# Kiosk substation, 630 kVA, 10/0.4 kV

## Who needs it, and why
Network operators and estate builders need to end a 10 kV cable at the roadside and feed a neighbourhood from it. They want a compact transformer substation in its own walk-up housing, delivered complete and connected in a day.

## What it must do
- Deliver 630 kVA at 50 Hz, steadily, from -25 to +40 °C outdoors.
- Feed at least 12 outgoing low-voltage cables, each through size NH2 fuse-links.
- Meter the total energy and switch the street lighting.
- Work by hand, with no auxiliary supply and at most 250 N on any high-voltage lever (IEC 62271-102).
- Give no access to bare 10 kV parts until they are switched off and earthed.
- Let the transformer be changed with the roof on.

## Network and interfaces
- 12 kV class, 75 kV impulse, 12.5 kA for one second.
- High-voltage fuse-links to DIN 43625, body 292 mm.
- Cables from below: outgoing ones up to 4 x 240 mm², 57 mm across.
- Existing foundations, 2400 x 5000 mm.

## Site and transport
- Protection IP34; the public can touch every outside face.
- Doors fold back at least 150°, as pavements are narrow.
- Any insulating liquid stays inside if it all leaks.
- Travels by lorry complete: at most 2.55 m wide (road limit), 3.0 m high and 6 t. Loads: 0.8 g braking, 0.5 g sideways.
- One crane lift on site.

## Business
- 40 units a year.
- Mid-priced: buyers compare quotes, but reject thin equipment.
- The maker is a sheet-metal and switchgear works. There is no money for dedicated press tools for the housing, and heavy units are set by one overhead crane.

The designer's answer:

## What 630 kVA means on each side
The 10 kV side carries 630,000 / (√3 x 10,000) = 36 A, the low-voltage side 909 A. So the high-voltage parts are sized by insulation and faults, the low-voltage parts by current. With an estimated impedance of 4.7%, a fault behind the transformer reaches 909 / 0.047 = 19 kA.

## Three rooms in a row
The foundation fixes 2400 x 5000 mm. I put the low-voltage (LV) room at one end (1400 long), the transformer in the middle (1900) and the high-voltage (HV) room at the other end (1700). With the transformer at an end, either the 10 kV conductors or the 909 A bars would have to cross the other room. In the middle, each set passes one partition. Operators for the two voltages also get separate doors.

## A steel housing, because of the 6 t limit
Concrete needs no paint, but about 47 m² of floor, roof and wall, net of doorways, weighs 47 x 0.05 x 2.4 = 5.6 t at only 50 mm thick. That leaves 0.4 t for the equipment under 6 t. I choose 2 mm folded steel panels on a skid of 100 x 50 channel, with tube posts at the doorways and a ring of 50 mm tube on top.

Four lugs of 12 mm plate take upright slings from a spreader frame. If two lugs carry a 6 t unit, the stress beside the 50 mm eye is 29,400 / (70 x 12) = 35 MPa.

## Oil, and a place for it to leak
A cast-resin transformer needs no sump, but its windings would stand in the damp, dusty air that cools them. Oil keeps them covered. The price is 497 litres to contain. The skid is closed under the bay and holds about 365 litres; kerbs on the floor add about 160.

The core has 291 cm² of iron. With 22 low-voltage turns it gets 231 / 22 = 10.5 V a turn, which gives 10.5 / (4.44 x 50 x 0.0291) = 1.62 T. From 20 to 100 °C the oil grows by 497 x 0.00075 x 80 = 30 litres, and the conservator has 31 litres free. That is too close, so it must grow along with the oil.

## Getting 8.1 kW out of a closed box
The tank has 82 hollow fins with 82 x 2 x 0.17 x 0.86 = 24 m² of surface. Each of the four bay leaves has a low and a high louvre, 1540 mm apart, so warm air drives its own flow. A fan would need an auxiliary supply and upkeep. The slats are chevrons, which shed rain and stop a straight wire.

## Fourteen feeders across one board
Ordinary horizontal fuse-switches are about 210 mm wide, so twelve need 2.5 m; inside there is 2.33 m. They would take two rows and a second set of bars. Vertical ones stand at 100 mm pitch on three bars 185 mm apart, so 14 fit on a board 1560 mm wide. Eight come with fuse-links and six are spare.

The main links are copper, 60 x 10: 1.5 A/mm², and 1.9 beside a bolt hole. A bought draw-out air breaker of 1000 A protects the bars behind them. Current transformers feed three ammeters and the meter, and a photo relay switches the street lighting.

## A switch that ignores the hand
If the lever moved the 10 kV blades directly, a slow operator would draw a long arc. Here the lever only carries the end of a spring over its centre. The spring then throws the blades at an estimated 3 m/s, and a shock absorber at each end of the throw stops the shaft. Should the blades stick, a kick lever forces them over the last part of the hand lever's throw. If they are welded, the lever can't reach OFF.

## No way to bare 10 kV
The switch and earthing levers turn on axes 130 mm apart and carry discs of 75 mm radius. The discs overlap, so one turns only while the other's notch faces it. An interlock bar inside also keeps the earthing shaft from turning until the main shaft has really opened.

The earthing lever earths both ends of the fuses. Only then does the fuse door open, and only then can a bolt free the key to the transformer bay. The incoming cable stays live below, so laminate screens and steel wings close off the fuse compartment.

## Rolling the transformer out
The transformer stands on four wheels across the kiosk. Its bearers are 910 mm long and the side doorway is 1562 mm clear. The tracks' tops stand 2 mm above the sill's ledge. Two chocks are welded at the far side and two are bolted at the near side. With the near ones, the barrier and the connections off, it rolls out onto rails set level with the tracks outside.

## Making forty a year
Panels are laser-cut and bent, and frames are sawn from stock sections, so neither needs its own tools. Busbars are sawn from flat copper and drilled. Each unit has 12 post insulators and three wall bushings, 600 castings a year, which justifies epoxy moulds. I buy the breaker, fuse-switches, fuses, arresters, tap changer, locks, hinges and instruments.

## Order of assembly
The housing is welded and painted with its roof apart. Board and HV cubicle are wired and adjusted on the bench, then craned in from above and bolted down. The filled transformer rolls in, is chocked and is connected. The roof goes on after that. It lies with play and is held by cleats under the beams and by eight sealing screws. Then the doors are hung.

## Check against the brief
- **630 kVA up to +40 °C: missed.** The bay's air runs an estimated 28 K above the outside at full loss, so steady load must be reduced in hot weather. Louvres and fins must grow until a heat run at full load passes; more fins hold more oil. At -25 °C the oil shrinks by 497 x 0.00075 x 45 = 17 of the conservator's 20 litres, which is met; working the switches in that cold has to be tested.
- **Twelve feeders, NH2: met for the ways,** 14, but only eight come with fuse-links; at least four more must. The cable entries are 70 mm for cables of 57.
- **Metering and street lighting: met,** but the light sensor has to be fitted and wired on site.
- **Hand force of 250 N: to be tested.** I estimate 120 N for switching and 150 N for earthing.
- **No auxiliary supply: met** for the 10 kV switch, the main breaker and the feeders.
- **No access to live 10 kV: met** at the fuse door and the transformer bay, by the locks. **Missed** at the cubicle's roof and the incoming cable: only screws hold the roof and the cover before the cable, and only the network can switch the cable off and earth it. The roof needs a lock that takes the bay key, as the transformer can feed back. The cover's lock must take that key and a second one, which only the network's earthing switch frees.
- **Transformer change with the roof on: met as drawn,** with rails laid outside: the breather's top, at about 2290 mm, passes under the header's ledge at 2333. The raised transformer must still do so.
- **Impulse, 12.5 kA and IP34: to be tested.** The public can touch every face: the doors are earthed, but an internal arc vents into the louvred bay and needs its own test.
- **HV fuse-links and foundation: met,** with clips for the 292 mm body and a skid of 2400 x 5000 mm.
- **Outer doors: met,** 177° at the least.
- **Liquid: met at 20 °C,** 497 litres into about 525. A leak at 100 °C would fill the sump to the brim. Kerbs and tracks must rise from 40 mm to at least 50, which adds 160 / 4 = 40 litres and lifts the transformer; the final height waits for the oil in the larger fins and the reworked tank.
- **Width and height: met,** 2490 mm over hoods and handles, 2600 mm over the lugs.
- **Mass: met on an estimate of 4.6 t;** to be weighed.
- **Road loads: sideways met at the chocks and to be tested at the cabinets' anchors, braking missed.** The transformer weighs about 2200 kg. Sideways, each of two chocks takes 5.4 kN at axle height: 5400 x 62.5 / 1344 = 251 MPa, against 355 for its steel. Braking puts 8.6 kN on each of two wheels. A fork cheek then sees 8630 x 73.5 / 960 = 661 MPa, so steel stays must tie its bearers to the skid for the journey, at points that both still need; lashings from the cover's lugs would press on the fins.
- **One crane lift: to be tested,** as only the lugs are worked out; their welds, the top rails and the walls down to the skid must be worked out first. **Price: not costed.**

Two hazards and a trade-off remain. A blown HV fuse doesn't open the switch, so the network can run on two phases until someone notices; a phase-failure relay must open the LV breaker, with energy from a capacitor, as the voltage left can be too low to trip it. The bay key doesn't prove the LV breaker open; the work instruction has to. A key lock must hold the breaker open before the bay key comes free. The transformer's taps can be changed only when it is dead.

One fault is still to be solved. Each low-voltage winding has 22 turns of 0.7 mm foil, 15.4 mm of copper, but only 12.5 mm between its two connection bars. The winding must grow by 2.9 mm plus insulation, and coils, core and tank be worked out again.

None of these changes is in the model that follows yet. Only the fuse-links can wait; the others hold up its release.

design.py (build123d, millimetres) builds the pieces and their assembly, and ends with product, the parts list, where each made piece names the folder of its shop programs. Its other words: bodies: what moves as one, the first standing still; joins: how the copies of a body hold; joints: a tree, each at 0 in the pose drawn; stops: copies that meet at the end of a range; loops: pins that close a linkage; followers: pushed along until they touch; springs: their two ends; order: each copy with the way it comes from, and how far; show: about six seconds of the product at work; bends: pressed aside as the other moves; carries: the load of its use; yearly: how many are made in a year; spec: the ratings, loads, sizes and flows of such a product; tools: tool points with their payload; harnesses: wires and cables with their ends, holds and runs, cut to length; fills: oil, gas, sand, potting or vacuum in a vessel, not drawn. Part 1 of 8:

FILE: design.py
"""Kiosk transformer substation, dead-end, 630 kVA, 10/0.4 kV: LV room, transformer bay and HV room in a row along y."""

import math
from itertools import pairwise

from build123d import *


SIDES = (-1, 1)
CUT = Mode.SUBTRACT
X, Y, Z = Vector(1, 0, 0), Vector(0, 1, 0), Vector(0, 0, 1)

# Fasteners
CLEAR = {4: 4.5, 6: 6.6, 8: 9, 10: 11, 12: 13.5, 16: 17.5}
PITCH = {4: 0.7, 6: 1, 8: 1.25, 10: 1.5, 12: 1.75, 16: 2}
FLANGE_BOLT = {6: (10, 6.6, 14.2), 8: (13, 8.1, 18), 10: (15, 9.2, 22.3), 12: (16, 11.5, 26.6)}  # DIN 6921: flats, head, flange
FLANGE_NUT = {6: (10, 6, 14.2), 8: (13, 8, 17.9), 10: (15, 10, 21.8), 12: (18, 12, 26), 16: (24, 16, 34.5)}  # DIN 6923
BAR_BOLT = {10: (16, 6.4, 23, 2.5), 12: (18, 7.5, 29, 3)}  # DIN 6900-5: flats, head; the captive conical washer, across and thick
PAN_HEAD = {4: 3.1, 6: 4.6}  # ISO 7045
E_CLIP = {10: (8, 16, 1), 16: (12, 23, 1.3)}  # DIN 6799 by pin: groove, outside, thickness
PIN, PIN_PLAY, PIN_FLOAT = 10, 0.1, 0.3  # the play comes off the pin
WELD_PLAY = 0.3  # in a cut hole that takes a welded pin or hub
TAPPING = {4.2: (8, 3.49), 6.3: (12, 5.23)}  # pan head: across, high
PILOT = {4.2: 3.3, 6.3: 5}  # in sheet
LUGS = {"Cable lug": (13, 26, 4, 19, 65), "Braid lug": (10.5, 26, 4, 19, 65), "Lead lug": (13, 22, 2, 10, 40)}  # hole, palm, its thickness, barrel, length

# Housing; heights are from the ground
WIDTH, LENGTH = 2400, 5000
EAVE, RISE, OVERHANG = 2420, 50, 25
SHEET = 2
BEND = {1.2: 1.5, 2: 2.5, 3: 4, 4: 5}  # inside radius by thickness
FOLD = SHEET + BEND[SHEET]
SKID_H, SKID_FLANGE, SKID_WALL = 100, 50, 5
FLOOR_T = 4
FLOOR = SKID_H + FLOOR_T
TREAD, TREAD_PITCH = (30, 4, 1.2), 70  # the top of a rib, and its height; embossed, and coarser than rolled
TREAD_GRIDS = ((45, 16, 8), (-45, 15, 7))  # the ribs' angle, and their counts
WALL_D, LEDGE = 32, 22  # the cassettes' return, and the rebate's ledge
WALL_LIP = 20  # on each return
INNER = WIDTH / 2 - WALL_D - SHEET  # half width of floors and partitions
CORNER = 350  # the corner panels' leg along the side
LV_WALL, HV_WALL = 1400, 3300  # partitions
HV_PANEL = (LENGTH - CORNER - HV_WALL) / 2  # two cassettes along each side of the HV room
BAY_Y = 2250  # middle of the side doorways and of the transformer
GAUGE = 820  # transformer wheels, both ways
CROSS_Y = (675, LV_WALL, BAY_Y - GAUGE / 2, BAY_Y + GAUGE / 2, HV_WALL, 4180)
TREAD_PLATE = (INNER, CROSS_Y[0] - WALL_D - SHEET)  # two cover the aisle before the LV board
TRACK = (80, 40, 8)
WHEEL_GUIDE, GUIDE_LEAD, GUIDE_PLAY = (1600, 20, 15), (100, 8), 1  # a bar beside the wheels on each track, and its taper
SUMP_T, TRACK_BEARER_H, KERB = 3, 80, (5, 40)  # the skid under the bay holds 365 l of oil, and the kerbs 163 l more
SUMP_Y, SUMP_LOW, SUMP_FALL, SUMP_DRAIN_Z = (LV_WALL + HV_WALL) / 2, 6, 10, 22.5  # its floor falls to a valley, which ends at a plug in the far skid
SUMP_MOUTH, SUMP_HATCH, SUMP_HATCH_Y = (1440, 700), (2000, 300), 630  # in the bay's floor: one under the transformer, and one so far to either side
SUMP_LAP, SUMP_HOLE, SUMP_GRID = 20, 40, (450, 0, 5, 1)  # the hatches' covers
POST = (50, 30, 2)
BEAM, BEAM_WALL = 50, 4
BEAM_Z = EAVE - BEAM
BEAM_X = WIDTH / 2 - SHEET - BEAM  # inner face of the top rails
BEAM_Y = (595, LV_WALL + WALL_D / 2, HV_WALL - WALL_D / 2, 4550)
PURLIN, PURLIN_X = (50, 30, 4), 460
CLEAT_W, CLEAT_T, CLEAT_BEND, CLEAT_FOOT, CLEAT_BOLT = 50, 8, 10, 70, 40  # the roof's cleats; foot and bolt from the web
ROOF_PLAY, CLEAT_LAP = 10, 28  # the roof may lie so far off its place, either way; a cleat reaches so far under its beam
CLEAT_SEATS = [(y + way * (BEAM / 2 + ROOF_PLAY), way) for y, way in zip(BEAM_Y, (1, 1, -1, -1))]  # the web, and the way of the foot
EAVE_SCREW_X, EAVE_SCREW_Y = BEAM_X + BEAM / 2, (-2350, -700, 700, 2350)  # y from the middle of a top rail
EAVE_SCREW_L, EAVE_SCREW_HEAD, EAVE_WASHER = 20, (13, 5.3), (25, 3)  # M8; its sealing washer, across and thick
ROOF_RIB, ROOF_RIM = (40, 40, 3), (25, 25, 3)
ROOF_EYE = 14  # for a shackle, in the middle of each rib
ROOF_SEAMS = (-OVERHANG, 1100, 2300, 2900, 4100, LENGTH + OVERHANG)
LUG_Y, LUG_W, LUG_T, LUG_TOP = (1275, LENGTH - 1275), 120, 12, 2600
LUG_X = BEAM_X - LUG_T / 2
LUG_COLLAR, LUG_COLLAR_T = 35, 3  # the rubber's width all round a lug
PARTITION_W = 1000  # middle panel
HATCH, HATCH_Z, HATCH_LAP = (500, 460), 1370, 26  # opening in the LV partition, behind the current transformers
HATCH_SCREWS = [(a * (HATCH[0] + HATCH_LAP) / 2, HATCH_Z + b * (HATCH[1] + HATCH_LAP) / 2) for a in SIDES for b in SIDES]
ARC_SLOT, ARC_VENT, ARC_VENT_Z = (160, 10), (170, 20, 4, 20), 450  # 0.13 m2 from the HV cubicle into the transformer bay
HOOD_L, HOOD_OUT, HOOD_Z = 1800, 45, 2405  # its lip is 39 above the leaves, which come off their pins at 35 when open
GROMMET_HOLE, GLAND_T, MEMBRANE_T = 50, 3, 2.5  # the rubber as fitted
BOSS_D, BOSS_H = 30, 30  # earthing bosses

# Doorways: x along the wall from the middle, y inward from its face
END_HINGE, SIDE_HINGE = 600, 800  # hinge axes from the middle
GAP = 3
SILL, LINTEL = 120, 2355
LEAF_H, LEAF_D = 2225, 25
LEAF_Z = (SILL + LINTEL) / 2
LV_OPEN = {-1: 179, 1: 177}
KNUCKLE_R, KNUCKLE_H, KNUCKLE_FLANK = 11, 50, 30  # drop profile and half its point angle
HINGE_Z = (370, 2105)
SEAL_W, SEAL_T = 16, 7
RIB_W, RIB_D = 50, 20
LOCK_Z, LOCK_X = 1270, 25
LOCK_D, LOCK_FLATS, LOCK_GRIP, LOCK_CAM = 22, 20, 20.2, (45, 19, 4)
LOCK_BOX, LOCK_BOX_D = (90, 120), 42
LOCK_BOX_X = GAP + LOCK_BOX[0] / 2
ACCESS_LOCK, ACCESS_LOCK_X, ACCESS_FLANGE = (56, 60), 42.5, (104, 3)  # the bay doors' lock: its case, the case's middle, its flange
ACCESS_SCREWS = [(ACCESS_LOCK_X, side * 43) for side in SIDES]
ACCESS_BOLT_L, ACCESS_THROW, FEELER_X, FEELER_D = 32, 23, 11, 6
STAPLE_X, STAPLE_T, STAPLE_H, STAPLE_OUT, STAPLE_PLAY = 54, 6, 40, 34, 3  # on the barrier: it reaches so far before the wall's face, into the lock
ACCESS_BOLT_Y = LOCK_GRIP + LOCK_CAM[2] / 2 - LOCK_BOX_D
KEEPER, KEEPER_WALL, KEEPER_X = 25, 3, -29
HANDLE_X, HANDLE_OUT, HANDLE_SPAN, HANDLE_D, HANDLE_BEND = 120, 45, 100, 10, 20
DOOR_BOLT_X, DOOR_BOLT_Y, DOOR_BOLT_HOLE, BOLT_THROW, BOLT_BITE = 16, 15, 12, 18, 12
DOOR_BOLTS = {"Foot": (150, SILL, 1), "Head": (1900, LINTEL, -1)}  # heights of the case's mouth and of the keep, and the way that draws the bolt
BOND_X, BOND_Z, JAMB_BOND_X, JAMB_BOND_Z = 45, 165, 10, 290  # studs of the bonding leads
BOND_L, PANEL_BOND_L = 250, 200  # their free length at a leaf, and at a cabinet's door
LOUVRE_W, LOUVRE_H, LOUVRE_D, LOUVRE_RIM = 450, 470, 62, 25
LOUVRE_Z = 770  # above and below the leaf's middle
SLATS, SLAT_PITCH, SLAT_T = 12, 39, 1.2
SLAT_D, SLAT_H, SLAT_LIP = 56, 40, 14  # the inner slope
PLUG_WELDS = [(100 * k, side * (LOUVRE_H / 2 + 14)) for k in range(-2, 3) for side in SIDES]
BARRIER, HOOK_T, HOOK_W, HOOK_L, HOOK_PLAY = (40, 60, 3), 4, 50, 30, 4  # level with the lock; its bolts have so much play either way
BARRIER_Y, HOOK_X, HOOK_Z = WALL_D + HOOK_W / 2, SIDE_HINGE + GAP - LEDGE + HOOK_L / 2, LOCK_Z - BARRIER[1] / 2 - HOOK_T

# Cabinets: x from the middle, y inward from the front, heights from the ground
CABINET_TOP, STILE, WELD_TAB = 2220, 30, 48
PLINTH_TOP, PLINTH_D, ANCHOR_Y = 200, 45, 27
ANCHOR_BAR = (20, 10)
PANEL_DOOR_H, PANEL_DOOR_D = 600, 18
MULLION_W, MULLION_D = 44, 20
PANEL_HINGE, PANEL_HINGE_T, PANEL_HINGE_Z = 40, 4, 215
PANEL_LOCK = 35  # from the door's edge
PANEL_BOND = (70, -235)  # stud in the cabinet's side: from the front, and from the door's middle
COVER_SCREW_EDGE = 18
EAR_W, EAR_EYE, EAR_Y, EAR_Z = 46, 16, 150, CABINET_TOP + 16  # lifting ears on the sides

# LV board
BOARD_X, BOARD_Y = -385, 700
BOARD_W, BOARD_D = 1560, LV_WALL - 10 - BOARD_Y  # the partition is its back, and no finger passes between them
BOARD_DOOR_Z = 1670
BOARD_DOOR_W = BOARD_W / 2 - STILE - MULLION_W / 2 - 2 * GAP
BOARD_DOOR_X = MULLION_W / 2 + GAP + BOARD_DOOR_W / 2
BOARD_RAIL_Z, FASCIA_Z = 1265, 2024
LABEL_COVER, CABLE_COVER = (1182, 1316), (150, 513)
LABEL_SCREWS, CABLE_SCREWS = (1289, 1205), (175, 490)  # the full row, then the two corners
COVER_SCREW_X = 205
DIALS = [(-160, 98), (-10, 98), (140, 98), (140, -56)]  # from the meter door's middle
SELECTOR_AT, LIGHT_SWITCH_AT, RATING_PLATE_AT = (140, -158), (-10, -158), (312, 268)
RATING_PLATE, RATING_PLATE_T = (64, 44), 1
METER_AT, METER_SCREWS = (-160, -90), [(0, 110), (-65, -100), (65, -100)]
FEEDERS, SPARE_WAYS, FEEDER_PITCH = 14, 6, 100  # the last six are spare, without fuse links
FEEDER_X = [FEEDER_PITCH * (k - (FEEDERS - 1) / 2) for k in range(FEEDERS)]
FEEDER_STROKE = 50
BAR_W, BAR_T, BAR_BEND, BAR_PITCH = 60, 10, 15, 185
BAR_Y, BAR_Z, BAR_L, BUS_T = 130, 890, 1460, 12  # front face, middle, length and thickness of the phase bars
PHASE_Z = (BAR_Z + BAR_PITCH, BAR_Z, BAR_Z - BAR_PITCH)
NEUTRAL_Z, EARTH_BAR_Z = 400, 300
NEUTRAL_LINK_W, NEUTRAL_LINK_T, NEUTRAL_LINK_BEND = 40, 6, 8
EARTH_STRAP_Y, EARTH_STRAP_PLAY = 250, 3  # the boss in the floor, and the strap's slots either way
SUPPORT_X, STANDOFF = (-600, 0, 600), 50
STRUT = (50, 30, 3)
CABLE_RAIL_TOP, CABLE_RAIL_H, CABLE_RAIL_T, CABLE_RAIL_END = 245, 50, 4, 35  # its top leg is so narrow beyond the supports, to pass the earth strap
SHELF_Z, SHELF_Y, SHELF_T = 1400, (35, 400), 3
BREAKER_X = -BOARD_X  # on the kiosk's middle line
BREAKER_FACE_Z, BREAKER_FACE, BREAKER_BEZEL = 1612, (370, 334), (450, 396)
BREAKER_BOLTS = [(x, y) for x in (-150, 150) for y in (90, 340)]
LV_POLE = 120
LV_POLES = (-LV_POLE, 0, LV_POLE, -2 * LV_POLE)  # A, B, C, N
BREAKER_POLES = [BREAKER_X + x for x in LV_POLES[:3]]
LINK_Z, LINK_HOLES = 1720, (500, 535)  # underside of the transformer links and their holes
LINK_END, CONNECTOR_BEND = 1100, 40  # the flexible connectors go on from there
DROPPER_X = (3 * FEEDER_PITCH, 4 * FEEDER_PITCH, 5 * FEEDER_PITCH, BREAKER_X + LV_POLES[3])  # the phases' between the feeders, the neutral's under its pole
DROPPER_Y, DROPPER_TOP, DROPPER_CRANK = 450, 1535, (80, 240)
LAP = (20, 55)  # holes from a bar's end
DROPPER_REACH = DROPPER_Y + BAR_T - BAR_Y - BUS_T
BRACE_Z, BRACE_W, BRACE_T = 1215, 40, 15
TIE_RISE, TIE_HOLES = 70, [(0, -15), (0, 15)]  # a dropper's first bend above its bar, and its bolts
CT_Z, CT_SCREW_Z = (1280, 1350), 37
GEAR_Y, HEATER_X, DIN_SCREW, DIN_MARGIN = 250, 312, 20, 28  # a rail's screws and its first end stop, from its ends
DIN_RAILS = {"DIN rail": (-BOARD_DOOR_X, 1590, 720), "Short DIN rail": (-370, 1810, 360)}  # middle and length
CONDUIT_AT = (-730, 400)  # where the lamp's conduit leaves the board's roof
AUX_TAP_X, AUX_TAP_Z = -695, 20  # control wires on the bars
LV_GLAND = (BOARD_X, BOARD_Y + 102, 1440, 110)  # middle and size
LV_CABLE_Y, LV_CLEAT_HOLES = BAR_Y - 35, 76  # a cable of up to 4 x 240, 57 across, rises straight through its cleat and before the neutral bar
LV_ENTRY, LV_ENTRIES = 70, [(x, BOARD_Y + LV_CABLE_Y - LV_GLAND[1]) for x in FEEDER_X]
BAR_WINDOW, BAR_PLATE, BAR_PLATE_T = (480, 80), (560, 160), 10
BAR_SLOT, BAR_PLATE_PLAY = (BAR_W + 12, BAR_T + 4, 3.5), 5  # the plate is set to the links, so far up or down, once they are bolted
BAR_PLATE_SCREWS = [(x, z) for x in (-260, 260) for z in (-60, 60)]

# Wiring of the LV board
WIRE_HOLE, LOOM_HOLE = 20, 30  # for grommets
TIE_SLOT, TIE_WEB = (8, 4), 10  # two slots leave a web for a cable tie
WIRE_DUCT_W, WIRE_DUCT_H, WIRE_DUCT_T, WIRE_DUCT_SLOT, WIRE_DUCT_PITCH = 40, 60, 1.5, 8, 20
WIRE_DUCT_X, WIRE_DUCT_Z = (-595, -215), (1700, 1920)  # the level ducts' ends, and their middles
WIRE_DUCT_Y, UPRIGHT_X = GEAR_Y - WIRE_DUCT_H / 2, WIRE_DUCT_X[0] + WIRE_DUCT_W / 2
LEVEL_L, UPRIGHT_L = WIRE_DUCT_X[1] - WIRE_DUCT_X[0], WIRE_DUCT_Z[1] - WIRE_DUCT_Z[0] - WIRE_DUCT_W
DUCT_RIVET, DUCT_RIVET_END, DUCT_LID_H, DUCT_LID_T, DUCT_BARB = 6, 30, 6, 1.2, 0.6
SUPPLY_AT, SUPPLY_TIES = (-555, 215), [(-515, 1440), (-425, 1440)]  # the supply's grommet in the shelf, and its ties on the gear plate
CT_LOOM_AT, CT_LOOM_TIES = (-660, 1720), [(x, 290) for x in (0, -200, -400, -600)]  # its grommet in the gear plate, and its ties on the shelf
CT_BRACKET_W, CT_BRACKET_T, CT_BRACKET_X, CT_BRACKET_Y, CT_BRACKET_Z, CT_BRACKET_SCREW = 20, 4, (60, 600), 575, 1322, SHELF_Z - 22
CT_BODY, CT_OFFSET, CT_TERMINAL_PITCH = (95, 109, 30), 8, 24
DOOR_LOOM_TIE, DOOR_LOOM_L = (-620, 170), 445  # its tie on the shelf, and its free length from there to the door
LACING_W, LACING_H, LACING_Z, LACING_START, LACING_LEGS, LACING_FOOT = 15, 12, 40, -290, (-140, 65), -125  # from the meter door's middle
DIAL_TERMINALS, SWITCH_TERMINALS = (28, 10), (10, 30)  # pitch, and height above the middle; pitch, and depth behind the door's face
DEVICE_D, SELECTOR_W, LIGHT_SWITCH_W = 45, 43, 30  # instruments and switches reach so far behind the door's face; the switches' contact blocks
METER_ENTRY, METER_CHAMBER, METER_TERMINALS = -102, (110, -123, -25), (10, 20)  # from the meter's middle; width, foot and top; pitch and height
LAMP_CABLE_AT, LAMP_CABLE_TIES = (-535, 1490), [(-625, 1640 + 145 * k) for k in range(4)]  # its grommet, and its ties behind the gear plate
HEATER_TIE = (-150, 1490)
STREET_PIPE, STREET_PIPE_AT, STREET_PIPE_Z, STREET_TIE_Z = (33.7, 2.6), (-280, 211), (FLOOR + 20, SHELF_Z + 5), 1480  # for the street light cable

# Transformer: heights from the tank's floor
WHEEL_D, WHEEL_W, WHEEL_RIM, AXLE, FORK_T, FORK_H = 125, 40, 36, 16, 8, 73.5
FORK_Y = WHEEL_W / 2 + 1
CHOCK_W, CHOCK_T, CHOCK_BEND, CHOCK_HOOK, CHOCK_PLAY, CHOCK_FOOT, CHOCK_BOLTS = 56, 12, 26, 70, 5, 140, (70, 120)
CHOCK_X, CHOCK_Y = (GAUGE + WHEEL_D) / 2, 10  # it stands outward of the track's middle, beside the guide
BEARER = (100, 50, 5)
TANK_FLOOR_T = 6
AXLE_Z = -TANK_FLOOR_T - BEARER[1] - FORK_H
TANK_Z = FLOOR + TRACK[1] + WHEEL_D / 2 - AXLE_Z
TANK_L, TANK_W = 1200, 470  # inside
SKIRT_H, SKIRT_T = 100, 4
FIN_T, FIN_GAP, FIN_D, FIN_PITCH, FIN_RIM, FIN_WALL_H = 1.75, 6, 170, 40, 15, 890  # 190 MPa at the foot when the relief valve lifts, 70 in service
LONG_FINS, SHORT_FINS = 30, 11  # 24 m2
RIM_Z, RIM_W, RIM_T = 2 * SKIRT_H + FIN_WALL_H, 60, 10
GASKET_T, COVER_T, SEAL_RING_T = 4, 8, 3  # the rubber as fitted
SQUEEZE = 1
GASKET_W, GASKET_STOP = 48, (54, 12)  # from the tank's inside: the gasket's width; the stop's middle, and its bends
COVER_Z = RIM_Z + RIM_T + GASKET_T + COVER_T  # upper face
RIM_BOLTS = [(115 * (k - 5.5), side * (TANK_W / 2 + 35)) for k in range(12) for side in SIDES] + [(side * (TANK_L / 2 + 35), 108 * (k - 1.5)) for k in range(4) for side in SIDES]
DRAIN_Y, DRAIN_Z, DRAIN_L, DRAIN_BORE, TANK_BOSS_Y = 60, 40, 60, 16, 180
DRAIN_D, DRAIN_PITCH, DRAIN_THREAD, VALVE_L = 26.441, 1.814, 16, 68  # ISO 228 G3/4
CORE_STEPS = ((200, 64), (170, 122), (130, 164), (80, 194))  # strip width and stack, inside a circle of 210
CORE_W, CORE_T, CORE_SHEET = CORE_STEPS[0][0], CORE_STEPS[-1][1], 0.27
LIMB_PITCH, WINDOW_H, CORE_FOOT_H = 380, 510, 30
LIMB_L = WINDOW_H + CORE_W  # between the yokes' axes
CORE_Z = CORE_FOOT_H + CORE_W + WINDOW_H / 2
COIL_H, END_RING_T, BLOCK_H = 450, 10, 50
COIL_BLOCK, BLOCK_ARCH = (120, 70), (60, 35)
CORE_FOOT, FOOT_X, FOOT_SINK = (100, TANK_W - 10), 415, (28, 8)
FOOT_PAD, FOOT_PAD_H, FOOT_PAD_T = 60, 10, 12  # rubber, as fitted and free: the cover alone sets the active part's height
CORE_TUBE, LV_COIL, BARRIER_TUBE, HV_COIL = (214, 218), (224, 272), (280, 288), (296, 364)  # inside and outside diameters
END_RING_BORE, HV_MARGIN = 211, 20  # the rings centre a coil on its limb; the HV winding stops so far short of either end
DUCTS, DUCT_T, DUCT_STRIP, OIL_SLOT = 12, 4, 10, (171, 20)  # the slots in the end rings: reach and width
KVA, HV_VOLTS, LV_VOLTS, HZ = 630, 10000, 400, 50
LV_TURNS, FOIL_T, HV_TURNS, HV_WIRE, TOP_TAP = 22, 0.7, 1000, 3, 1.05  # 10.5 V a turn, 1.62 T, impedance 4.7%
LEAD_W, LEAD_T, LEAD_BEND = 50, 6, 8  # the bars at the foil's two ends
START_BAR, FINISH_BAR = (CORE_TUBE[1] / 2, 40, 172, 170), (127.5, 26, 196, 95)  # from the limb's axis and above the coil: foot, step, upright, top
LEAD_WINDOW = (56, 140, 7)  # in the end rings: width, reach, corners
LEAD_Y = 198  # the plane of the HV leads
LEAD_CLEAT_Y, LEAD_CLEAT_T, LV_CLEAT_BOLT, HV_CLEAT_BOLT = (115, 215), 15, 310, 380
LINE_HOLE, TAP_HOLE, LEAD_BAR = 7.5, 6.5, (1030, 24, BLOCK_H - BLOCK_ARCH[1])  # in the HV cleat; the bars across the coil blocks, to which the HV leads are taped
STRAP_W, STRAP_T, STRAP_DEPTH = 25, 0.5, 45  # the core's one earth
CLAMP, CLAMP_L, CLAMP_BOARD_T = (170, 60, 6), 1120, 3
CLAMP_Y = CORE_T / 2 + CLAMP_BOARD_T
CLAMP_Z = COIL_H / 2 + END_RING_T + BLOCK_H + CLAMP[0] / 2  # from the core's middle
CLAMP_TOP = CORE_Z + CLAMP_Z + CLAMP[0] / 2
CLAMP_BOLT_X, TIE_ROD_X, HANGER_X, CLAMP_HOLE = 520, 190, 450, 36
HANGER_D, HANGER_THREAD = 30, 28
LV_BUSHING_Y, HV_BUSHING_Y = -120, 110
COVER_INSERT = (4 * LV_POLE + 20, 130, 15)  # round the LV bushings: length, width, corners
LV_PORCELAIN_H, LV_RING_H, CUSHION_T = 70, 25, 2
STEM_D, STEM_PITCH, STEM_NUT_H, STEM_WASHER_T = 30, 2, 15, 4  # EN 50386, 1250 A
LV_STEM, LV_STEM_THREADS = (-82, 135), (45, 58)  # its ends, and the thread at each
PALM_Z = -COVER_T - 2 * CUSHION_T - LV_RING_H - STEM_WASHER_T - STEM_NUT_H - LEAD_T  # underside of a riser on its stem
FLAG_Z, FLAG_Y, FLAG_T, FLAG_EAR, FLAG_BOLT, FLAG_SLIT = 95, 42, 15, 38, 25, 2
FLAG_H = LV_STEM[1] - FLAG_Z
HV_PORCELAIN, HV_COLLAR, HV_CAP_H, HV_STUD_CIRCLE = (-98, 250), 24, 18, 123
HV_CAP_D, HV_CAP_BORE, CLAW = 60, 12.5, (40, HV_COLLAR + 6, 6)
HV_LUG_Z = HV_PORCELAIN[1] + SEAL_RING_T + HV_CAP_H + FLANGE_NUT[12][1]  # the HV link above the cover
HV_STEM, HV_STEM_THREADS = (-132, 310), (38, 44)
TAP_AT, FILLER_AT, OIL_PIPE_AT, THERMOMETER_AT, TANK_LUG_AT = (440, 0), (-530, -90), (-530, 90), (545, 90), (HANGER_X, -190)
TAPS, TAP_PITCH, TAP_Y, TAP_Z, TAP_STUD_X = 6, 16, 45, -85, -240
TAP_X = [TAP_PITCH * (k - (TAPS - 1) / 2) for k in range(TAPS)]  # from the middle of a phase's contacts
FILLER_D, FILLER_H, FILLER_THREAD = 50, 120, (30, 2, 24)
FILLER_BORE = FILLER_THREAD[0] - FILLER_THREAD[1]
CONSERVATOR_D, CONSERVATOR_L, CONSERVATOR_Z = 380, 460, 440  # 51 l, a tenth of the oil; its axis above the cover
CONSERVATOR_END_T, GAUGE_END_T, CONSERVATOR_FOOT, CONSERVATOR_SINK = 5, 10, (40, 185), 10  # the legs, from the axis; pipe and neck reach so far in
OIL_PIPE, OIL_PIPE_LEAN = (33.7, 3.2), 20  # it points at the axis
CONSERVATOR_X = OIL_PIPE_AT[0] - CONSERVATOR_Z * math.tan(math.radians(OIL_PIPE_LEAN))
OIL_GAUGE, OIL_GAUGE_BOLTS, OIL_GAUGE_BOLT_L = (35, 286, 17), [(0, side * 127) for side in SIDES], 21

# HV cubicle and switch: y forward from the insulators' feet, heights from the ground
CUBICLE_W, CUBICLE_D = 1000, 820
CUBICLE_Y = HV_WALL + 10 + CUBICLE_D  # its front
FUSE_DOOR_Z, CUBICLE_RAIL_Z = 1700, 1300
FUSE_DOOR_W = CUBICLE_W - 2 * STILE - MULLION_W - 2 * GAP
SWITCH_COVER, SWITCH_SCREWS = (150, 1350), (175, 1325, 750)  # two full rows, then the two edges
LID_RIM, LID_SCREWS = 30, [(y, CABINET_TOP - 18) for y in (-300, 300)]
PANE_Z, PANE, PANE_T = 1020, (640, 240), 4
PANE_SCREWS = [(x, z) for x in (-305, 305) for z in (-105, 105)]
CHEEK_X, CHEEK_D, CHEEK_FLANGE, CHEEK_T, CHEEK_Z = 380, 135, 45, 4, (670, 1870)
CHEEK_BOLT_X, CHEEK_BOLT_Z = CHEEK_X - 28, (CHEEK_Z[0] + 20, CHEEK_Z[1] - 20)
SWITCH_RAIL, SWITCH_RAIL_GAUGE = (40, 60, 5), 40  # two angles across the cubicle's back; their bolts, from the heel
SWITCH_D = SWITCH_RAIL[2] + CHEEK_D  # from the back to the insulators' feet
SWITCH_Y = CUBICLE_Y - CUBICLE_D + 2 * SHEET + SWITCH_D
HV_POLE = 220
HV_POLES = (-HV_POLE, 0, HV_POLE)
HV_BAR_W, HV_BAR_T, HV_BAR_EDGE, HV_BAR_BEND = 40, 5, 2, 8
INSULATOR_H, INSERT_D, INSERT_SHANK, INSERT_L, INSERT_HEX, INSERT_THREAD = 130, 22, 21, 35, 12, 24
HV_BAR_Y = INSULATOR_H + HV_BAR_T  # front face of the pole's bars
PIVOT_POST, CONTACT_POST, FUSE_POST = 750, 1130, 1500
FUSE_BODY, FUSE_CAP_D, FUSE_CAP_L = 292, 45, 33  # DIN 43625
FUSE_AXIS, CLIP_W, CLIP_T, CLIP_SET = 40, 30, 1.5, 1.5  # a clip's jaws are bent so many degrees further than they sit
CLIP_WRAP, CLIP_FLANKS, CLIP_LIP = (30, 20), (13.5, 14.5), 12  # degrees round the cap, and lengths: toward the base, toward the mouth
POST_Z = (PIVOT_POST, CONTACT_POST, FUSE_POST, FUSE_POST + FUSE_BODY + FUSE_CAP_L)
SWITCH_BEAM = (60, 30, 4)
BLOCK_W, BLOCK_T, FIN, FIN_LEAD = 30, 8, 6, 1.5  # the contact blocks' base and fin, and the fin's bevel of 30 degrees
FIN_L, FIN_TOP, CHUTE_FIN = 40, HV_BAR_Y + 60, (45, 75)
PIVOT_Y, PIVOT_Z = 172, PIVOT_POST + 50
BLADE_L, BLADE_W, BLADE_T, BLADE_PIN, BLADE_SCREW = 300, 30, 5, 120, 230
BLADE_PACK, BLADE_TIP, SHOULDER_L = FIN + 2 * BLADE_T, PIVOT_Z + BLADE_L - CONTACT_POST, 40
CONTACT_SPRING = (16, 2.5, 5, 27)  # outside, wire, coils, free length: 83 N; a fault current draws the twin blades together with 350 N more
DOWEL, DOWEL_Z, DOWEL_SEAT = (5, 24), 18, (5.2, 12)  # keeps a block and its bar from turning on their insulator
CHUTE_BOLTS, CHUTE_T, CHUTE_GROOVE = [(165, 60), (186, 60)], 8, (FIN_TOP, 286, 2.5)  # from the contact post's foot
ARC_X, ARC_GAP, ARC_LEAF_T = (BLADE_T - FIN) / 2, BLADE_T - 0.4, 0.8  # the arcing blade spreads its leaves
SHAFT_D, SHAFT_PLAY, SHAFT_Y, SHAFT_L = 25, 0.06, -50, 830
MAIN_SHAFT_Z, EARTH_SHAFT_Z, UPPER_SHAFT_Z = 850, 1270, 1720
CRANK, CRANK_T, CRANK_HUB, THROW = 80, 10, 30, 90
BUSH_D, BUSH_L, HUB_D, HUB_SPIGOT, CROSS_PIN, CROSS_PIN_Z, ROD_T = 32, 16.5, 50, 35, 8, 10, 5
CRANK_X = CHEEK_X + 4
SNAP_X, ROD_X = CRANK_X + CRANK_HUB, CRANK_X + CRANK_HUB - CRANK_T - 3  # the snap crank's hub, and the plane of the rods
SLEEVE_D, SLEEVE_L, SLEEVE_COLLAR = 40, 30, (45, 10)  # on the drive cheek: the main shaft turns in it, the charging crank on it
CHARGING_HUB = (55, 48, SNAP_X - CHEEK_X - 2 * PIN_FLOAT)  # across, spigot, length
CHARGING_ARM, CHARGING_PIN, SNAP_CRANK, POLE_CRANK, TIE_CRANK = 200, 61, 70, 75, 60
POLE_ANGLE, SNAP_ANGLE, STOP_ANGLE, TOGGLE_ANGLE = 163, 218, THROW / 2, 90 + THROW / 2  # cranks as they stand, from +y toward +z
MAIN_DRIVE_ANGLE, CHARGING_ANGLE, CHARGING_PIN_ANGLE = 335, -70, 40  # the lever's 90 degrees turn the charging crank 136
TIE_ANGLE, UPPER_ANGLE, BRAID_ANGLE = 215, 305, 135
ROD_KNEE = (60, 28)  # the main rod's bend round the charging hub: from its end, and aside
MAIN_CRANKS = [(-CRANK_X - CROSS_PIN_Z, STOP_ANGLE), (SNAP_X + CROSS_PIN_Z, SNAP_ANGLE)]
UPPER_CRANKS = [(-CRANK_X - CROSS_PIN_Z, UPPER_ANGLE)]
EARTH_CRANKS = [(side * (CRANK_X + CROSS_PIN_Z), TOGGLE_ANGLE) for side in SIDES]
LEVER_CRANKS = [(CRANK_HUB - CROSS_PIN_Z, 0)]
EARTH_BLADE, EARTH_BOLT, EARTH_SCREW, ARM_RELIEF = (28, 170), 45, 125, (62, 1)  # from the shaft; the arm is thinned from there on, so that the blades can close
EARTH_SPRING = (16, 2.5, 5, 31.5)  # 208 N, of which 96 N on the jaw
JAW_T, JAW_H, JAW_STEP, EARTH_JAW_BOLT, BRAID_DROP = 6, 28, 5, -45, 220
EARTH_BRAID_L, UPPER_BRAID_L, EARTH_LEAD_TIES = 360, 300, [(-88, 690), (-88, 880)]  # the braids' free lengths; ties on the drive cheek
JAW_W, JAW_LIP, JAW_PLAY, JAW_BOSS = 50, 4, 0.3, (22, 30)  # its lips straddle the fuse bar; the boss round its bolt, thick and long
KNIFE_D, KNIFE_L, KNIFE_SPIGOT, BRAID_ARM = 25, 172, 12, 40  # they earth the transformer's side of the fuses, which can feed back 0.8 kA
UPPER_JAW_T, UPPER_JAW_SET, UPPER_JAW_STUD = 0.8, 2, 30  # its leaves are bent so many degrees further than they sit; its stud above the shaft
UPPER_JAW = [(15, 0), (KNIFE_D / 2 + UPPER_JAW_T, -19), (16, -26)]  # half its outer face, as it sits on the knife
SPRING_ANCHOR, SPRING_X, SPRING_POST, SPRING_GROOVE = 150, 440, 20, 14
SNAP_SPRING = (42, 5, 22, 174)  # free length from hook to hook: 660 N over the centre; it throws the blades at 3 m/s either way, and holds them shut with 14 N m
TOGGLE_SPRING = (40, 6, 18, 186)  # of the earthing shaft: 900 N at either end of the throw, 1200 N over the centre
STOP_D, STOP_NECK, BUFFER_D, BUFFER_T = 12, 16, 44, 20
STOP_CRANK, STOP_FLANK, STOP_R = 132, 40, 115  # a sector: radius, half its angle, and where it meets its shock absorbers
DAMPER_D, DAMPER_PITCH, DAMPER_L, DAMPER_STROKE, DAMPER_THREAD = 20, 1.5, 79, 12.5, (-3, -71)  # each takes 41 J a stroke; the shaft brings 30 J, or 35 without friction
DAMPER_ROD, DAMPER_BUTTON = 6.3, (15, 7)
DAMPER_BLOCK, DAMPER_TILT = (60, 35, 45), 3  # the sector's flank is square to the rod at half stroke
DAMPER_SET, DAMPER_TRAVEL = 11.3, DAMPER_STROKE - 1  # the body stands so far behind the block's face, which stops the sector
KICK_AT, KICK_ANGLE, KICK_THROW = (SHAFT_Y + 15, MAIN_SHAFT_Z + 140), 5, 45  # the kick lever's pivot, its arm at rest, and how far the charging post lifts it
KICK_ARM, KICK_TAIL, KICK_TAIL_ANGLE, KICK_W, KICK_T = 150, 60, -125, 24, 8
KICK_SEAT, KICK_POST, KICK_PIVOT, KICK_REST = 53, 25, 16, 40  # its post: shoulder above the cheek, shank and journal; its rest, along the tail
DOG, DOG_ANGLE, TRIP = 85, 79, 76  # over the rest of the switch lever's throw, the tail drives the main shaft through 27 degrees; the blades are off their fins at 22
INTERLOCK_PLAY, INTERLOCK_SLOT, INTERLOCK_PIN_L = 1, PIN + 0.2, 18
INTERLOCK_SWAY = TIE_CRANK * (1 - math.cos(math.radians(STOP_ANGLE)))  # of the crank pins, across the bar
INTERLOCK_GUIDE, INTERLOCK_GUIDE_Z, INTERLOCK_GUIDE_PLAY = (33, 52), (1000, 1190), 0.3
POSITION_FLAG = (40, 60, 4)
LEVER_Y, MAIN_LEVER_Z, EARTH_LEVER_Z = 565, 1170, 1300
LEVER_L, LEVER_W, LEVER_T, DISC_R, LEVER_STOP_R = 350, 40, 8, 75, 90
SECTOR, SECTOR_T, SECTOR_LEAD = (195, 215), 15, -50  # on the earthing lever: its radii, and the angle of its leading end
TONGUE, TONGUE_Z = (140, 8, 25), 127  # on the fuse door, and its lower edge above the earthing lever's axis
PLUNGER_D, PLUNGER_HOLE, PLUNGER_Z, PLUNGER_PIN, PLUNGER_RANGE = 12, 12.2, 135, (4, 16), (-3, 50)
PLUNGER_GUIDE, PLUNGER_BEARING = (20, 38), (7, 47)  # the guide's section; its bore, back from the cubicle's front
PLUNGER_SPRING, PLUNGER_SPRING_L = (16, 1.2, 18, 120), 50  # 22 N with the door shut, 6 N with it open
PLUNGER_PIN_Y = PLUNGER_BEARING[1] + PLUNGER_RANGE[1] + PLUNGER_PIN[0] / 2
PLUNGER_SEAT = PLUNGER_PIN_Y + PLUNGER_PIN[0] / 2 + PLUNGER_SPRING_L
PLUNGER_L = PLUNGER_SEAT + PLUNGER_RANGE[1] + 10
LEVER_STOP, NOTCH_PLAY = (LEVER_W + BUFFER_D) / 2, 2
LEVER_STOPS = [(LEVER_Y + y, z + way * v) for z, way in ((MAIN_LEVER_Z, -1), (EARTH_LEVER_Z, 1)) for y, v in ((LEVER_STOP_R, -LEVER_STOP), (-LEVER_STOP, LEVER_STOP_R))]
DRIVE_PLATE_T, LEVER_BOSS_D, GRIP_D = 6, 40, 20
LEVER_X = CUBICLE_W / 2 + DRIVE_PLATE_T + 1 + SECTOR_T
KEY_LOCK_L, KEY_LOCK_FOOT, KEY_LOCK_Y = 65, 6, LEVER_Y - DISC_R - GAP
KEY_LOCK_SCREWS = [(-KEY_LOCK_L / 2, side * 29) for side in SIDES]
DRIVE_PLATE_Y = (KEY_LOCK_Y - KEY_LOCK_L - 7, LEVER_Y + LEVER_STOP_R + 16)
DRIVE_RIB_Y, DRIVE_RIB_H = (5 - SWITCH_D, LEVER_Y - 55), (20, 50)  # at its rear end, and where it stops short of the levers' discs
KEY_BOLT_D, KEY_BOLT_L, KEY_BOLT_THROW = 12, 60, 35
KEY_BOLT_H = LEVER_X + LEVER_T / 2 - CUBICLE_W / 2 - DRIVE_PLATE_T
LEVER_BOSS = (SNAP_X + CRANK_HUB - CRANK_T + 0.5, LEVER_X - 0.5)
SCREEN_Z, SCREEN_Y, SCREEN_T = 1446, 143, 6  # underside of the two screens where they meet, before the fuse bars
SCREEN_L, SCREEN_SLOPE, SCREEN_EAR, SCREEN_SCREW, SCREEN_LEDGE = 510, 5.5, (22, 13), 18, (30, 30, 3)  # the front one falls to the door's rail
SCREEN_X, SCREEN_CORNER, SCREEN_BAR_GAP = CUBICLE_W / 2 - 6, 3.5, 8  # no gap in or round the screens passes a finger of 12.5
SCREEN_TAB, SCREEN_TAB_Y, SCREEN_PLAY = 20, (30 - CHEEK_D, -30), 0.5  # the rear one lies in slots of both cheeks
ROD_SLOT = (10, (-85, -35))  # in a screen wing, for the upper rod
WALL_BUSHING_Z, WALL_BUSHING_L, WALL_BAR_L, WALL_FLANGE_T = 2030, 300, 460, 14
WALL_BUSHING_Y = HV_WALL - SHEET - WALL_FLANGE_T / 2
WALL_HOLE, WALL_PLATE_T, WALL_BOLTS = 115, 6, [(x, z) for x in (-60, 60) for z in (-60, 60)]
TERMINAL_Z = 560  # lower end of the cable terminals
ARRESTER_Y, ARRESTER_Z, ARRESTER_H = 380, 190, 220
HV_GLAND = (0, SWITCH_Y + 150, 600, 120)
CLEAT_RAIL_Z, CABLE_CLEAT, CABLE_CLEAT_AXIS = 210, (90, 62, 50), 35  # under the site cables' terminations
LAMP_Y, LAMP_SCREW, LAMP_FOOT, LAMP_PLATE = 310, 75, 6, (180, 60, 4)
LAMP_D, LAMP_H, LAMP_BASE_H, LAMP_WALL = 130, 80, 26, 2.5
LAMP_SPOUT, LAMP_ENTRY_Z, LAMP_TERMINAL_PITCH = (20, 90), 15, 10  # across, and its end from the lamp's middle
CONDUIT_D, TIE_RAIL, TIE_RAIL_T, TIE_RAIL_FOOT, TIE_RAIL_PITCH = 14, (270, 20, 15), 2, 20, 120  # a rail's span, width and height; the pitch of its three ties
WALL_TIE_RAIL, ROOF_TIE_RAILS = (-BEAM_X - 16, 890), [(x, 715) for x in (-860, -220)]  # under the top rail; under the roof, behind the first beam
LAMP_CABLE_L, CONDUIT_L = (305, 265, 72), (180, 235, 420, 395)  # free lengths of the lamp's cable and of its conduit, where they bend


# Features: each works on the part that is being built


def block(xs, ys, zs, mode=Mode.ADD):
    """A box between the given faces."""
    with Locations(tuple(sum(span) / 2 for span in (xs, ys, zs))):
        Box(*(abs(b - a) for a, b in (xs, ys, zs)), mode=mode)


def about(size, middle=0):
    """The two faces of a size about its middle."""
    return middle - size / 2, middle + size / 2


def pins(d, axis, points, span, mode=Mode.ADD):
    """Cylinders along X, Y or Z over span; points are the other two coordinates, in x, y, z order."""
    k = [X, Y, Z].index(axis)
    with Locations(*[Plane((*p[:k], sum(span) / 2, *p[k:]), z_dir=axis).location for p in points]):
        Cylinder(d / 2, abs(span[1] - span[0]), mode=mode)


def holes(d, axis, points, span=(-3000, 3000)):
    pins(d, axis, points, span, CUT)


def slots(d, play, plane, points):
    """Through holes that are drawn out by play either way along the plane's y."""
    with BuildSketch(plane) as sketch:
        with Locations(*points):
            SlotCenterToCenter(2 * play, d, rotation=90)
    extrude(sketch.sketch, 100, both=True, mode=CUT)


def tie_slots(plane, points, turn=0):
    """For cable ties through a sheet; the wires run along the plane's x, turned so many degrees."""
    with Locations(plane), Locations(*[Location(p, turn) for p in points]), GridLocations(0, TIE_WEB + TIE_SLOT[1], 1, 2):
        Box(*TIE_SLOT, 10, mode=CUT)


def in_row(pitch, count):
    return [pitch * (k - (count - 1) / 2) for k in range(count)]


def outline(plane, points):
    with BuildSketch(plane) as sketch:
        Polygon(*points, align=None)
    return sketch.sketch


def strip(plane, points, t=SHEET, r=None):
    """The section of bent sheet: points run along one face, the metal lies to their left, r is the inside radius, or one for each bend."""
    radii = r if isinstance(r, list) else [r or BEND[t]] * len(points)
    near = [Vector(*p) for p in points]
    ways = [(b - a).normalized() for a, b in pairwise(near)]
    lefts = [Vector(-way.Y, way.X) for way in ways]
    far = [p + (a + b) * (t / (1 + a.dot(b))) for p, a, b in zip(near, lefts[:1] + lefts, lefts + lefts[-1:])]
    with BuildSketch(plane) as sketch:
        Polygon(*[(p.X, p.Y) for p in near + far[::-1]], align=None)
        for k, (a, b) in enumerate(pairwise(ways), 1):
            inner, outer = (far[k], near[k]) if a.cross(b).Z > 0 else (near[k], far[k])
            fillet(sketch.vertices().sort_by_distance(inner)[0], radii[k - 1])
            fillet(sketch.vertices().sort_by_distance(outer)[0], radii[k - 1] + t)
    return sketch.sketch

def pan(w, h, depth):
    """A sheet w by h on y = 0 with four rims folded toward +y."""
    extrude(strip(Plane.XY, [(-w / 2, depth), (-w / 2, 0), (w / 2, 0), (w / 2, depth)]), h / 2 - FOLD, both=True)
    extrude(strip(Plane.YZ, [(depth, h / 2), (0, h / 2), (0, -h / 2), (depth, -h / 2)]), w / 2 - FOLD, both=True)


def channel(w, h, wall, length):
    """A channel along x, its back on z = 0."""
    block(about(length), about(w), (0, h))
    block(about(length), about(w - 2 * wall), (wall, h), CUT)


def angle(w, h, wall, length):
    """An angle along x, its corner on the axis."""
    block(about(length), (0, w), (0, h))
    block(about(length), (wall, w), (wall, h), CUT)


def tube(w, h, wall, length):
    """A box tube about the x axis."""
    with BuildSketch(Plane.YZ) as section:
        RectangleRounded(w, h, 2 * wall)
        RectangleRounded(w - 2 * wall, h - 2 * wall, wall, mode=CUT)
    extrude(section.sketch, length / 2, both=True)


def turned(profile):
    """A profile of (radius, z) about the z axis."""
    revolve(outline(Plane.XZ, profile), Axis.Z)


def hexagon(flats, zs):
    with BuildSketch(Plane.XY.offset(zs[0])) as section:
        RegularPolygon(flats / 2, 6, major_radius=False)
    extrude(section.sketch, zs[1] - zs[0])


def link(length, w, zs):
    """A flat link with round ends, from the z axis along x."""
    with BuildSketch(Plane.XY.offset(zs[0])) as section:
        with Locations((length / 2, 0)):
            SlotCenterToCenter(length, w)
    extrude(section.sketch, zs[1] - zs[0])


def tap_drill_depth(d, depth):
    return depth + 3 * PITCH[d]


def blind_thread(d, depth):
    """Up from z = 0, with the tap drill's hole and point beyond it."""
    r, end = round(d - PITCH[d], 1) / 2, tap_drill_depth(d, depth)
    revolve(outline(Plane.XZ, [(0, 0), (d / 2, 0), (d / 2, depth), (r, depth), (r, end), (0, end + r * math.tan(math.radians(20)))]), Axis.Z, mode=CUT)


def ring(inside, outside, h):
    """A plain ring that stands on z = 0."""
    with BuildPart() as part:
        pins(outside, Z, [(0, 0)], (0, h))
        holes(inside, Z, [(0, 0)])
    return part.part


def mirrored(piece):
    with BuildPart() as part:
        add(piece)
        mirror(about=Plane.YZ, mode=Mode.REPLACE)
    return part.part


def polar(r, degrees):
    return r * math.cos(math.radians(degrees)), r * math.sin(math.radians(degrees))


def roof_z(x):
    """The roof's underside."""
    return EAVE + RISE * (1 - abs(x) / (WIDTH / 2))


# Standard parts


def flanged_head(flats, height, flange):
    edge = height / 6
    hexagon(flats, (0, height))
    turned([(0, 0), (flange / 2, 0), (flange / 2, edge), (0.45 * flats, 2 * edge), (0, 2 * edge)])


def make_flange_bolt(d, length):
    with BuildPart() as part:
        flanged_head(*FLANGE_BOLT[d])
        pins(d, Z, [(0, 0)], (-length, 0))
    return part.part


def make_bar_bolt(d, length):
    """Its conical washer, pressed flat on z = 0, keeps a bar joint tight as it warms and cools."""
    flats, head, washer, t = BAR_BOLT[d]
    with BuildPart() as part:
        hexagon(flats, (t, t + head))
        pins(washer, Z, [(0, 0)], (0, t))
        pins(d, Z, [(0, 0)], (t - length, 0))
    return part.part


def make_flange_nut(d):
    with BuildPart() as part:
        flanged_head(*FLANGE_NUT[d])
        holes(d, Z, [(0, 0)])
    return part.part


def pan_head(across, high, shank):
    """A cross-recessed head on the profile of its shank."""
    r = across / 2
    turned([*shank, (r, 0), (r, 0.5 * high), (0.85 * r, 0.85 * high), (0.6 * r, high), (0, high)])
    for a, b in ((r, 0.2 * r), (0.2 * r, r)):
        block(about(a), about(b), (high / 2, high), CUT)


def make_pan_screw(d, length):
    with BuildPart() as part:
        pan_head(2 * d, PAN_HEAD[d], [(0, -length), (d / 2, -length), (d / 2, 0)])
    return part.part


def make_tapping_screw(d, length):
    with BuildPart() as part:
        pan_head(*TAPPING[d], [(0, -length), (0.1 * d, -length), (d / 2, 0.8 * d - length), (d / 2, 0)])
    return part.part


def make_threaded_rod(d, length):
    with BuildPart() as part:
        pins(d, Z, [(0, 0)], (-length, 0))
    return part.part


def make_clamp_bolt():
    with BuildPart() as part:
        hexagon(24, (0, 10))
        pins(16, Z, [(0, 0)], (-240, 0))
    return part.part


def make_weld_stud(d, length):
    with BuildPart() as part:
        pins(d + 3, Z, [(0, 0)], (0, 4))  # the weld collar
        pins(d, Z, [(0, 0)], (0, length))
    return part.part


def make_clinch_stud():
    with BuildPart() as part:
        pins(6, Z, [(0, 0)], (0, 16))
    return part.part


def make_e_clip(d):
    groove, outside, t = E_CLIP[d]
    with BuildPart() as part:
        add(ring(groove, outside, t))
        block((0, outside), about(0.85 * groove), (0, t), CUT)
    return part.part


def make_shoulder_screw():
    """ISO 7379; the shoulder ends on z = 0."""
    r = (PIN - 0.03) / 2
    with BuildPart() as part:
        turned([(0, -13), (3.25, -13), (4, -12.25), (4, -2.8), (3.1, -2.8), (3.1, 0), (r, 0), (r, SHOULDER_L), (8, SHOULDER_L), (8, SHOULDER_L + 7), (0, SHOULDER_L + 7)])
        with BuildSketch(Plane.XY.offset(SHOULDER_L + 7)):
            RegularPolygon(2.5, 6, major_radius=False)
        extrude(amount=-4.2, mode=CUT)
    return part.part


def crimp_lug(hole, palm, t, barrel, length):
    """As crimped on its conductor. The palm lies on z = 0; the wire leaves along +x."""
    with BuildPart() as part:
        pins(palm, Z, [(0, 0)], (0, t))
        block((0, palm + 2), about(0.8 * barrel), (0, t))
        pins(barrel, X, [(0, barrel / 2 + 0.1)], (palm, length))
        holes(0.8 * barrel, X, [(0, barrel / 2 + 0.1)], (length - 1, length))
        holes(hole, Z, [(0, 0)])
    return part.part


def make_cable_lug():
    return crimp_lug(*LUGS["Cable lug"])


def make_braid_lug():
    return crimp_lug(*LUGS["Braid lug"])


def make_lead_lug():
    return crimp_lug(*LUGS["Lead lug"])


def make_grommet():
    r = GROMMET_HOLE / 2
    with BuildPart() as part:
        turned([(r - 3, -2), (r + 1.5, -2), (r + 1.5, 0), (r, 0), (r, GLAND_T), (r + 4, GLAND_T), (r + 4, GLAND_T + 2), (6, 28), (0, 28), (0, 26), (5, 26), (r - 3, GLAND_T + 4)])
    return part.part


def headed_pin(d, grip):
    """The head lies on z = 0; the clip's groove follows the grip."""
    groove, _, t = E_CLIP[d]
    r, seat, head = (d - PIN_PLAY) / 2, -grip - PIN_FLOAT, d / 2 + 3
    back, tip = seat - t - 0.1, seat - t - 3
    with BuildPart() as part:
        turned([(0, tip), (r - 0.5, tip), (r, tip + 0.5), (r, back), (groove / 2, back), (groove / 2, seat), (r, seat), (r, 0), (head, 0), (head, 2.5), (head - 0.5, 3), (0, 3)])
    return part.part


def cam_lock_hole(x, z):
    """The quarter-turn locks' cut-out, 22.5 with two flats 20.2 apart, along y."""
    with BuildSketch(Plane.XZ) as hole:
        with Locations((x, z)):
            Circle((LOCK_D + 0.5) / 2)
            Rectangle(2 * LOCK_D, LOCK_FLATS + 0.2, mode=Mode.INTERSECT)
    extrude(hole.sketch, 2 * SHEET, both=True, mode=CUT)


def make_lock_barrel():
    with BuildPart() as part:
        pins(LOCK_D, Z, [(0, 0)], (0.2 - LOCK_GRIP, 0))
        block(about(LOCK_D), about(LOCK_FLATS), (-LOCK_GRIP, 0), Mode.INTERSECT)
        turned([(0, 0), (14, 0), (14, 1.5), (13, 2.5), (0, 2.5)])
        holes(15.1, Z, [(0, 0)])
    return part.part


def make_lock_plug():
    reach, w, t = LOCK_CAM
    back = -LOCK_GRIP - t
    with BuildPart() as part:
        pins(15, Z, [(0, 0)], (-LOCK_GRIP, 2.5))
        block(about(2.3), about(7.8), (-14, 2.5), CUT)  # keyway
        pins(w, Z, [(0, 0)], (back, -LOCK_GRIP))
        block((0, reach), about(w), (back, -LOCK_GRIP))  # cam
        fillet(part.edges().filter_by(Axis.Z).group_by(Axis.X)[-1], 3)
        hexagon(10, (back - 4, back))
    return part.part


def make_lock_nut():
    with BuildPart() as part:
        hexagon(27, (-SHEET - 5, -SHEET))
        holes(LOCK_D + 0.1, Z, [(0, 0)])
    return part.part


# Skid and floors


def make_skid_side():
    with BuildPart() as part:
        channel(SKID_H, SKID_FLANGE, SKID_WALL, LENGTH)
    return part.part


def make_drain_skid():  # tapped ISO 228 G3/4 for the sump's plug
    with BuildPart() as part:
        add(make_skid_side())
        holes(DRAIN_D, Z, [(SUMP_Y - LENGTH / 2, SKID_H / 2 - SUMP_DRAIN_Z)])
    return part.part


def make_cross_member():  # the four between the ends
    with BuildPart() as part:
        channel(SKID_H, SKID_FLANGE, SKID_WALL, WIDTH - 2 * SKID_FLANGE)
    return part.part


def make_track_bearer():  # oil passes under it
    with BuildPart() as part:
        channel(TRACK_BEARER_H, SKID_FLANGE, SKID_WALL, WIDTH - 2 * SKID_FLANGE)
    return part.part


def make_sump_floor():  # creased along its valley, and welded oil-tight into the skid under the transformer bay
    half = (HV_WALL - LV_WALL - SKID_FLANGE) / 2
    with BuildPart() as part:
        extrude(strip(Plane.YZ, [(-half, SUMP_FALL), (0, 0), (half, SUMP_FALL)], SUMP_T), WIDTH / 2 - SKID_FLANGE, both=True)
    return part.part


def make_sump_cover():  # lifts out, to paint, inspect and clean the sump; the tabs at its ends keep it in its hatch
    x, w = SUMP_HATCH[0] / 2 - GAP - FLOOR_T, SUMP_HATCH[1]
    with BuildPart() as part:
        extrude(strip(Plane.XZ, [(-x, -SUMP_LAP), (-x, 0), (x, 0), (x, -SUMP_LAP)], FLOOR_T), w / 2 - GAP, both=True)
        block(about(2 * (x - BEND[FLOOR_T] - GAP)), about(w + 2 * SUMP_LAP), (0, FLOOR_T))
        with GridLocations(*SUMP_GRID):
            Hole(SUMP_HOLE / 2)
    return part.part


def make_oil_kerb():  # welded oil-tight to the bay's floor and partitions
    with BuildPart() as part:
        block(about(HV_WALL - LV_WALL - 2 * FOLD), *map(about, KERB))
    return part.part


def gland_screws(gland):
    _, _, w, d = gland
    return [(k * (w / 2 - 12), side * (d / 2 - 12)) for k in ((-1, 0, 1) if gland == LV_GLAND else SIDES) for side in SIDES]


def floor_plate(y0, y1, gland=None, anchors=()):
    """From y = 0; the cable openings and the anchors are given as they lie in the kiosk."""
    with BuildPart() as part:
        block(about(2 * INNER), (0, y1 - y0), (0, FLOOR_T))
        if gland:
            x, y, w, d = gland
            with Locations((x, y - y0)):
                if gland == LV_GLAND:
                    holes(LV_ENTRY, Z, LV_ENTRIES)
                    holes(LOOM_HOLE, Z, [(STREET_PIPE_AT[0], BOARD_Y + STREET_PIPE_AT[1] - y)])
                else:
                    block(about(w - 50), about(d - 50), (0, FLOOR_T), CUT)
                holes(6, Z, gland_screws(gland))
            holes(CLEAR[8], Z, [(u, v - y0) for u, v in anchors])
    return part.part


def make_anchor_bar():  # under the floor, tapped M8 for the anchors of either cabinet
    xs = [x for w in (BOARD_W, CUBICLE_W) for x, _ in anchor_points(w, 0)[::2]]
    w, t = ANCHOR_BAR
    with BuildPart() as part:
        block(about(2 * (max(xs) + w)), about(w), (-t, 0))
        holes(8, Z, [(x, 0) for x in xs])
    return part.part
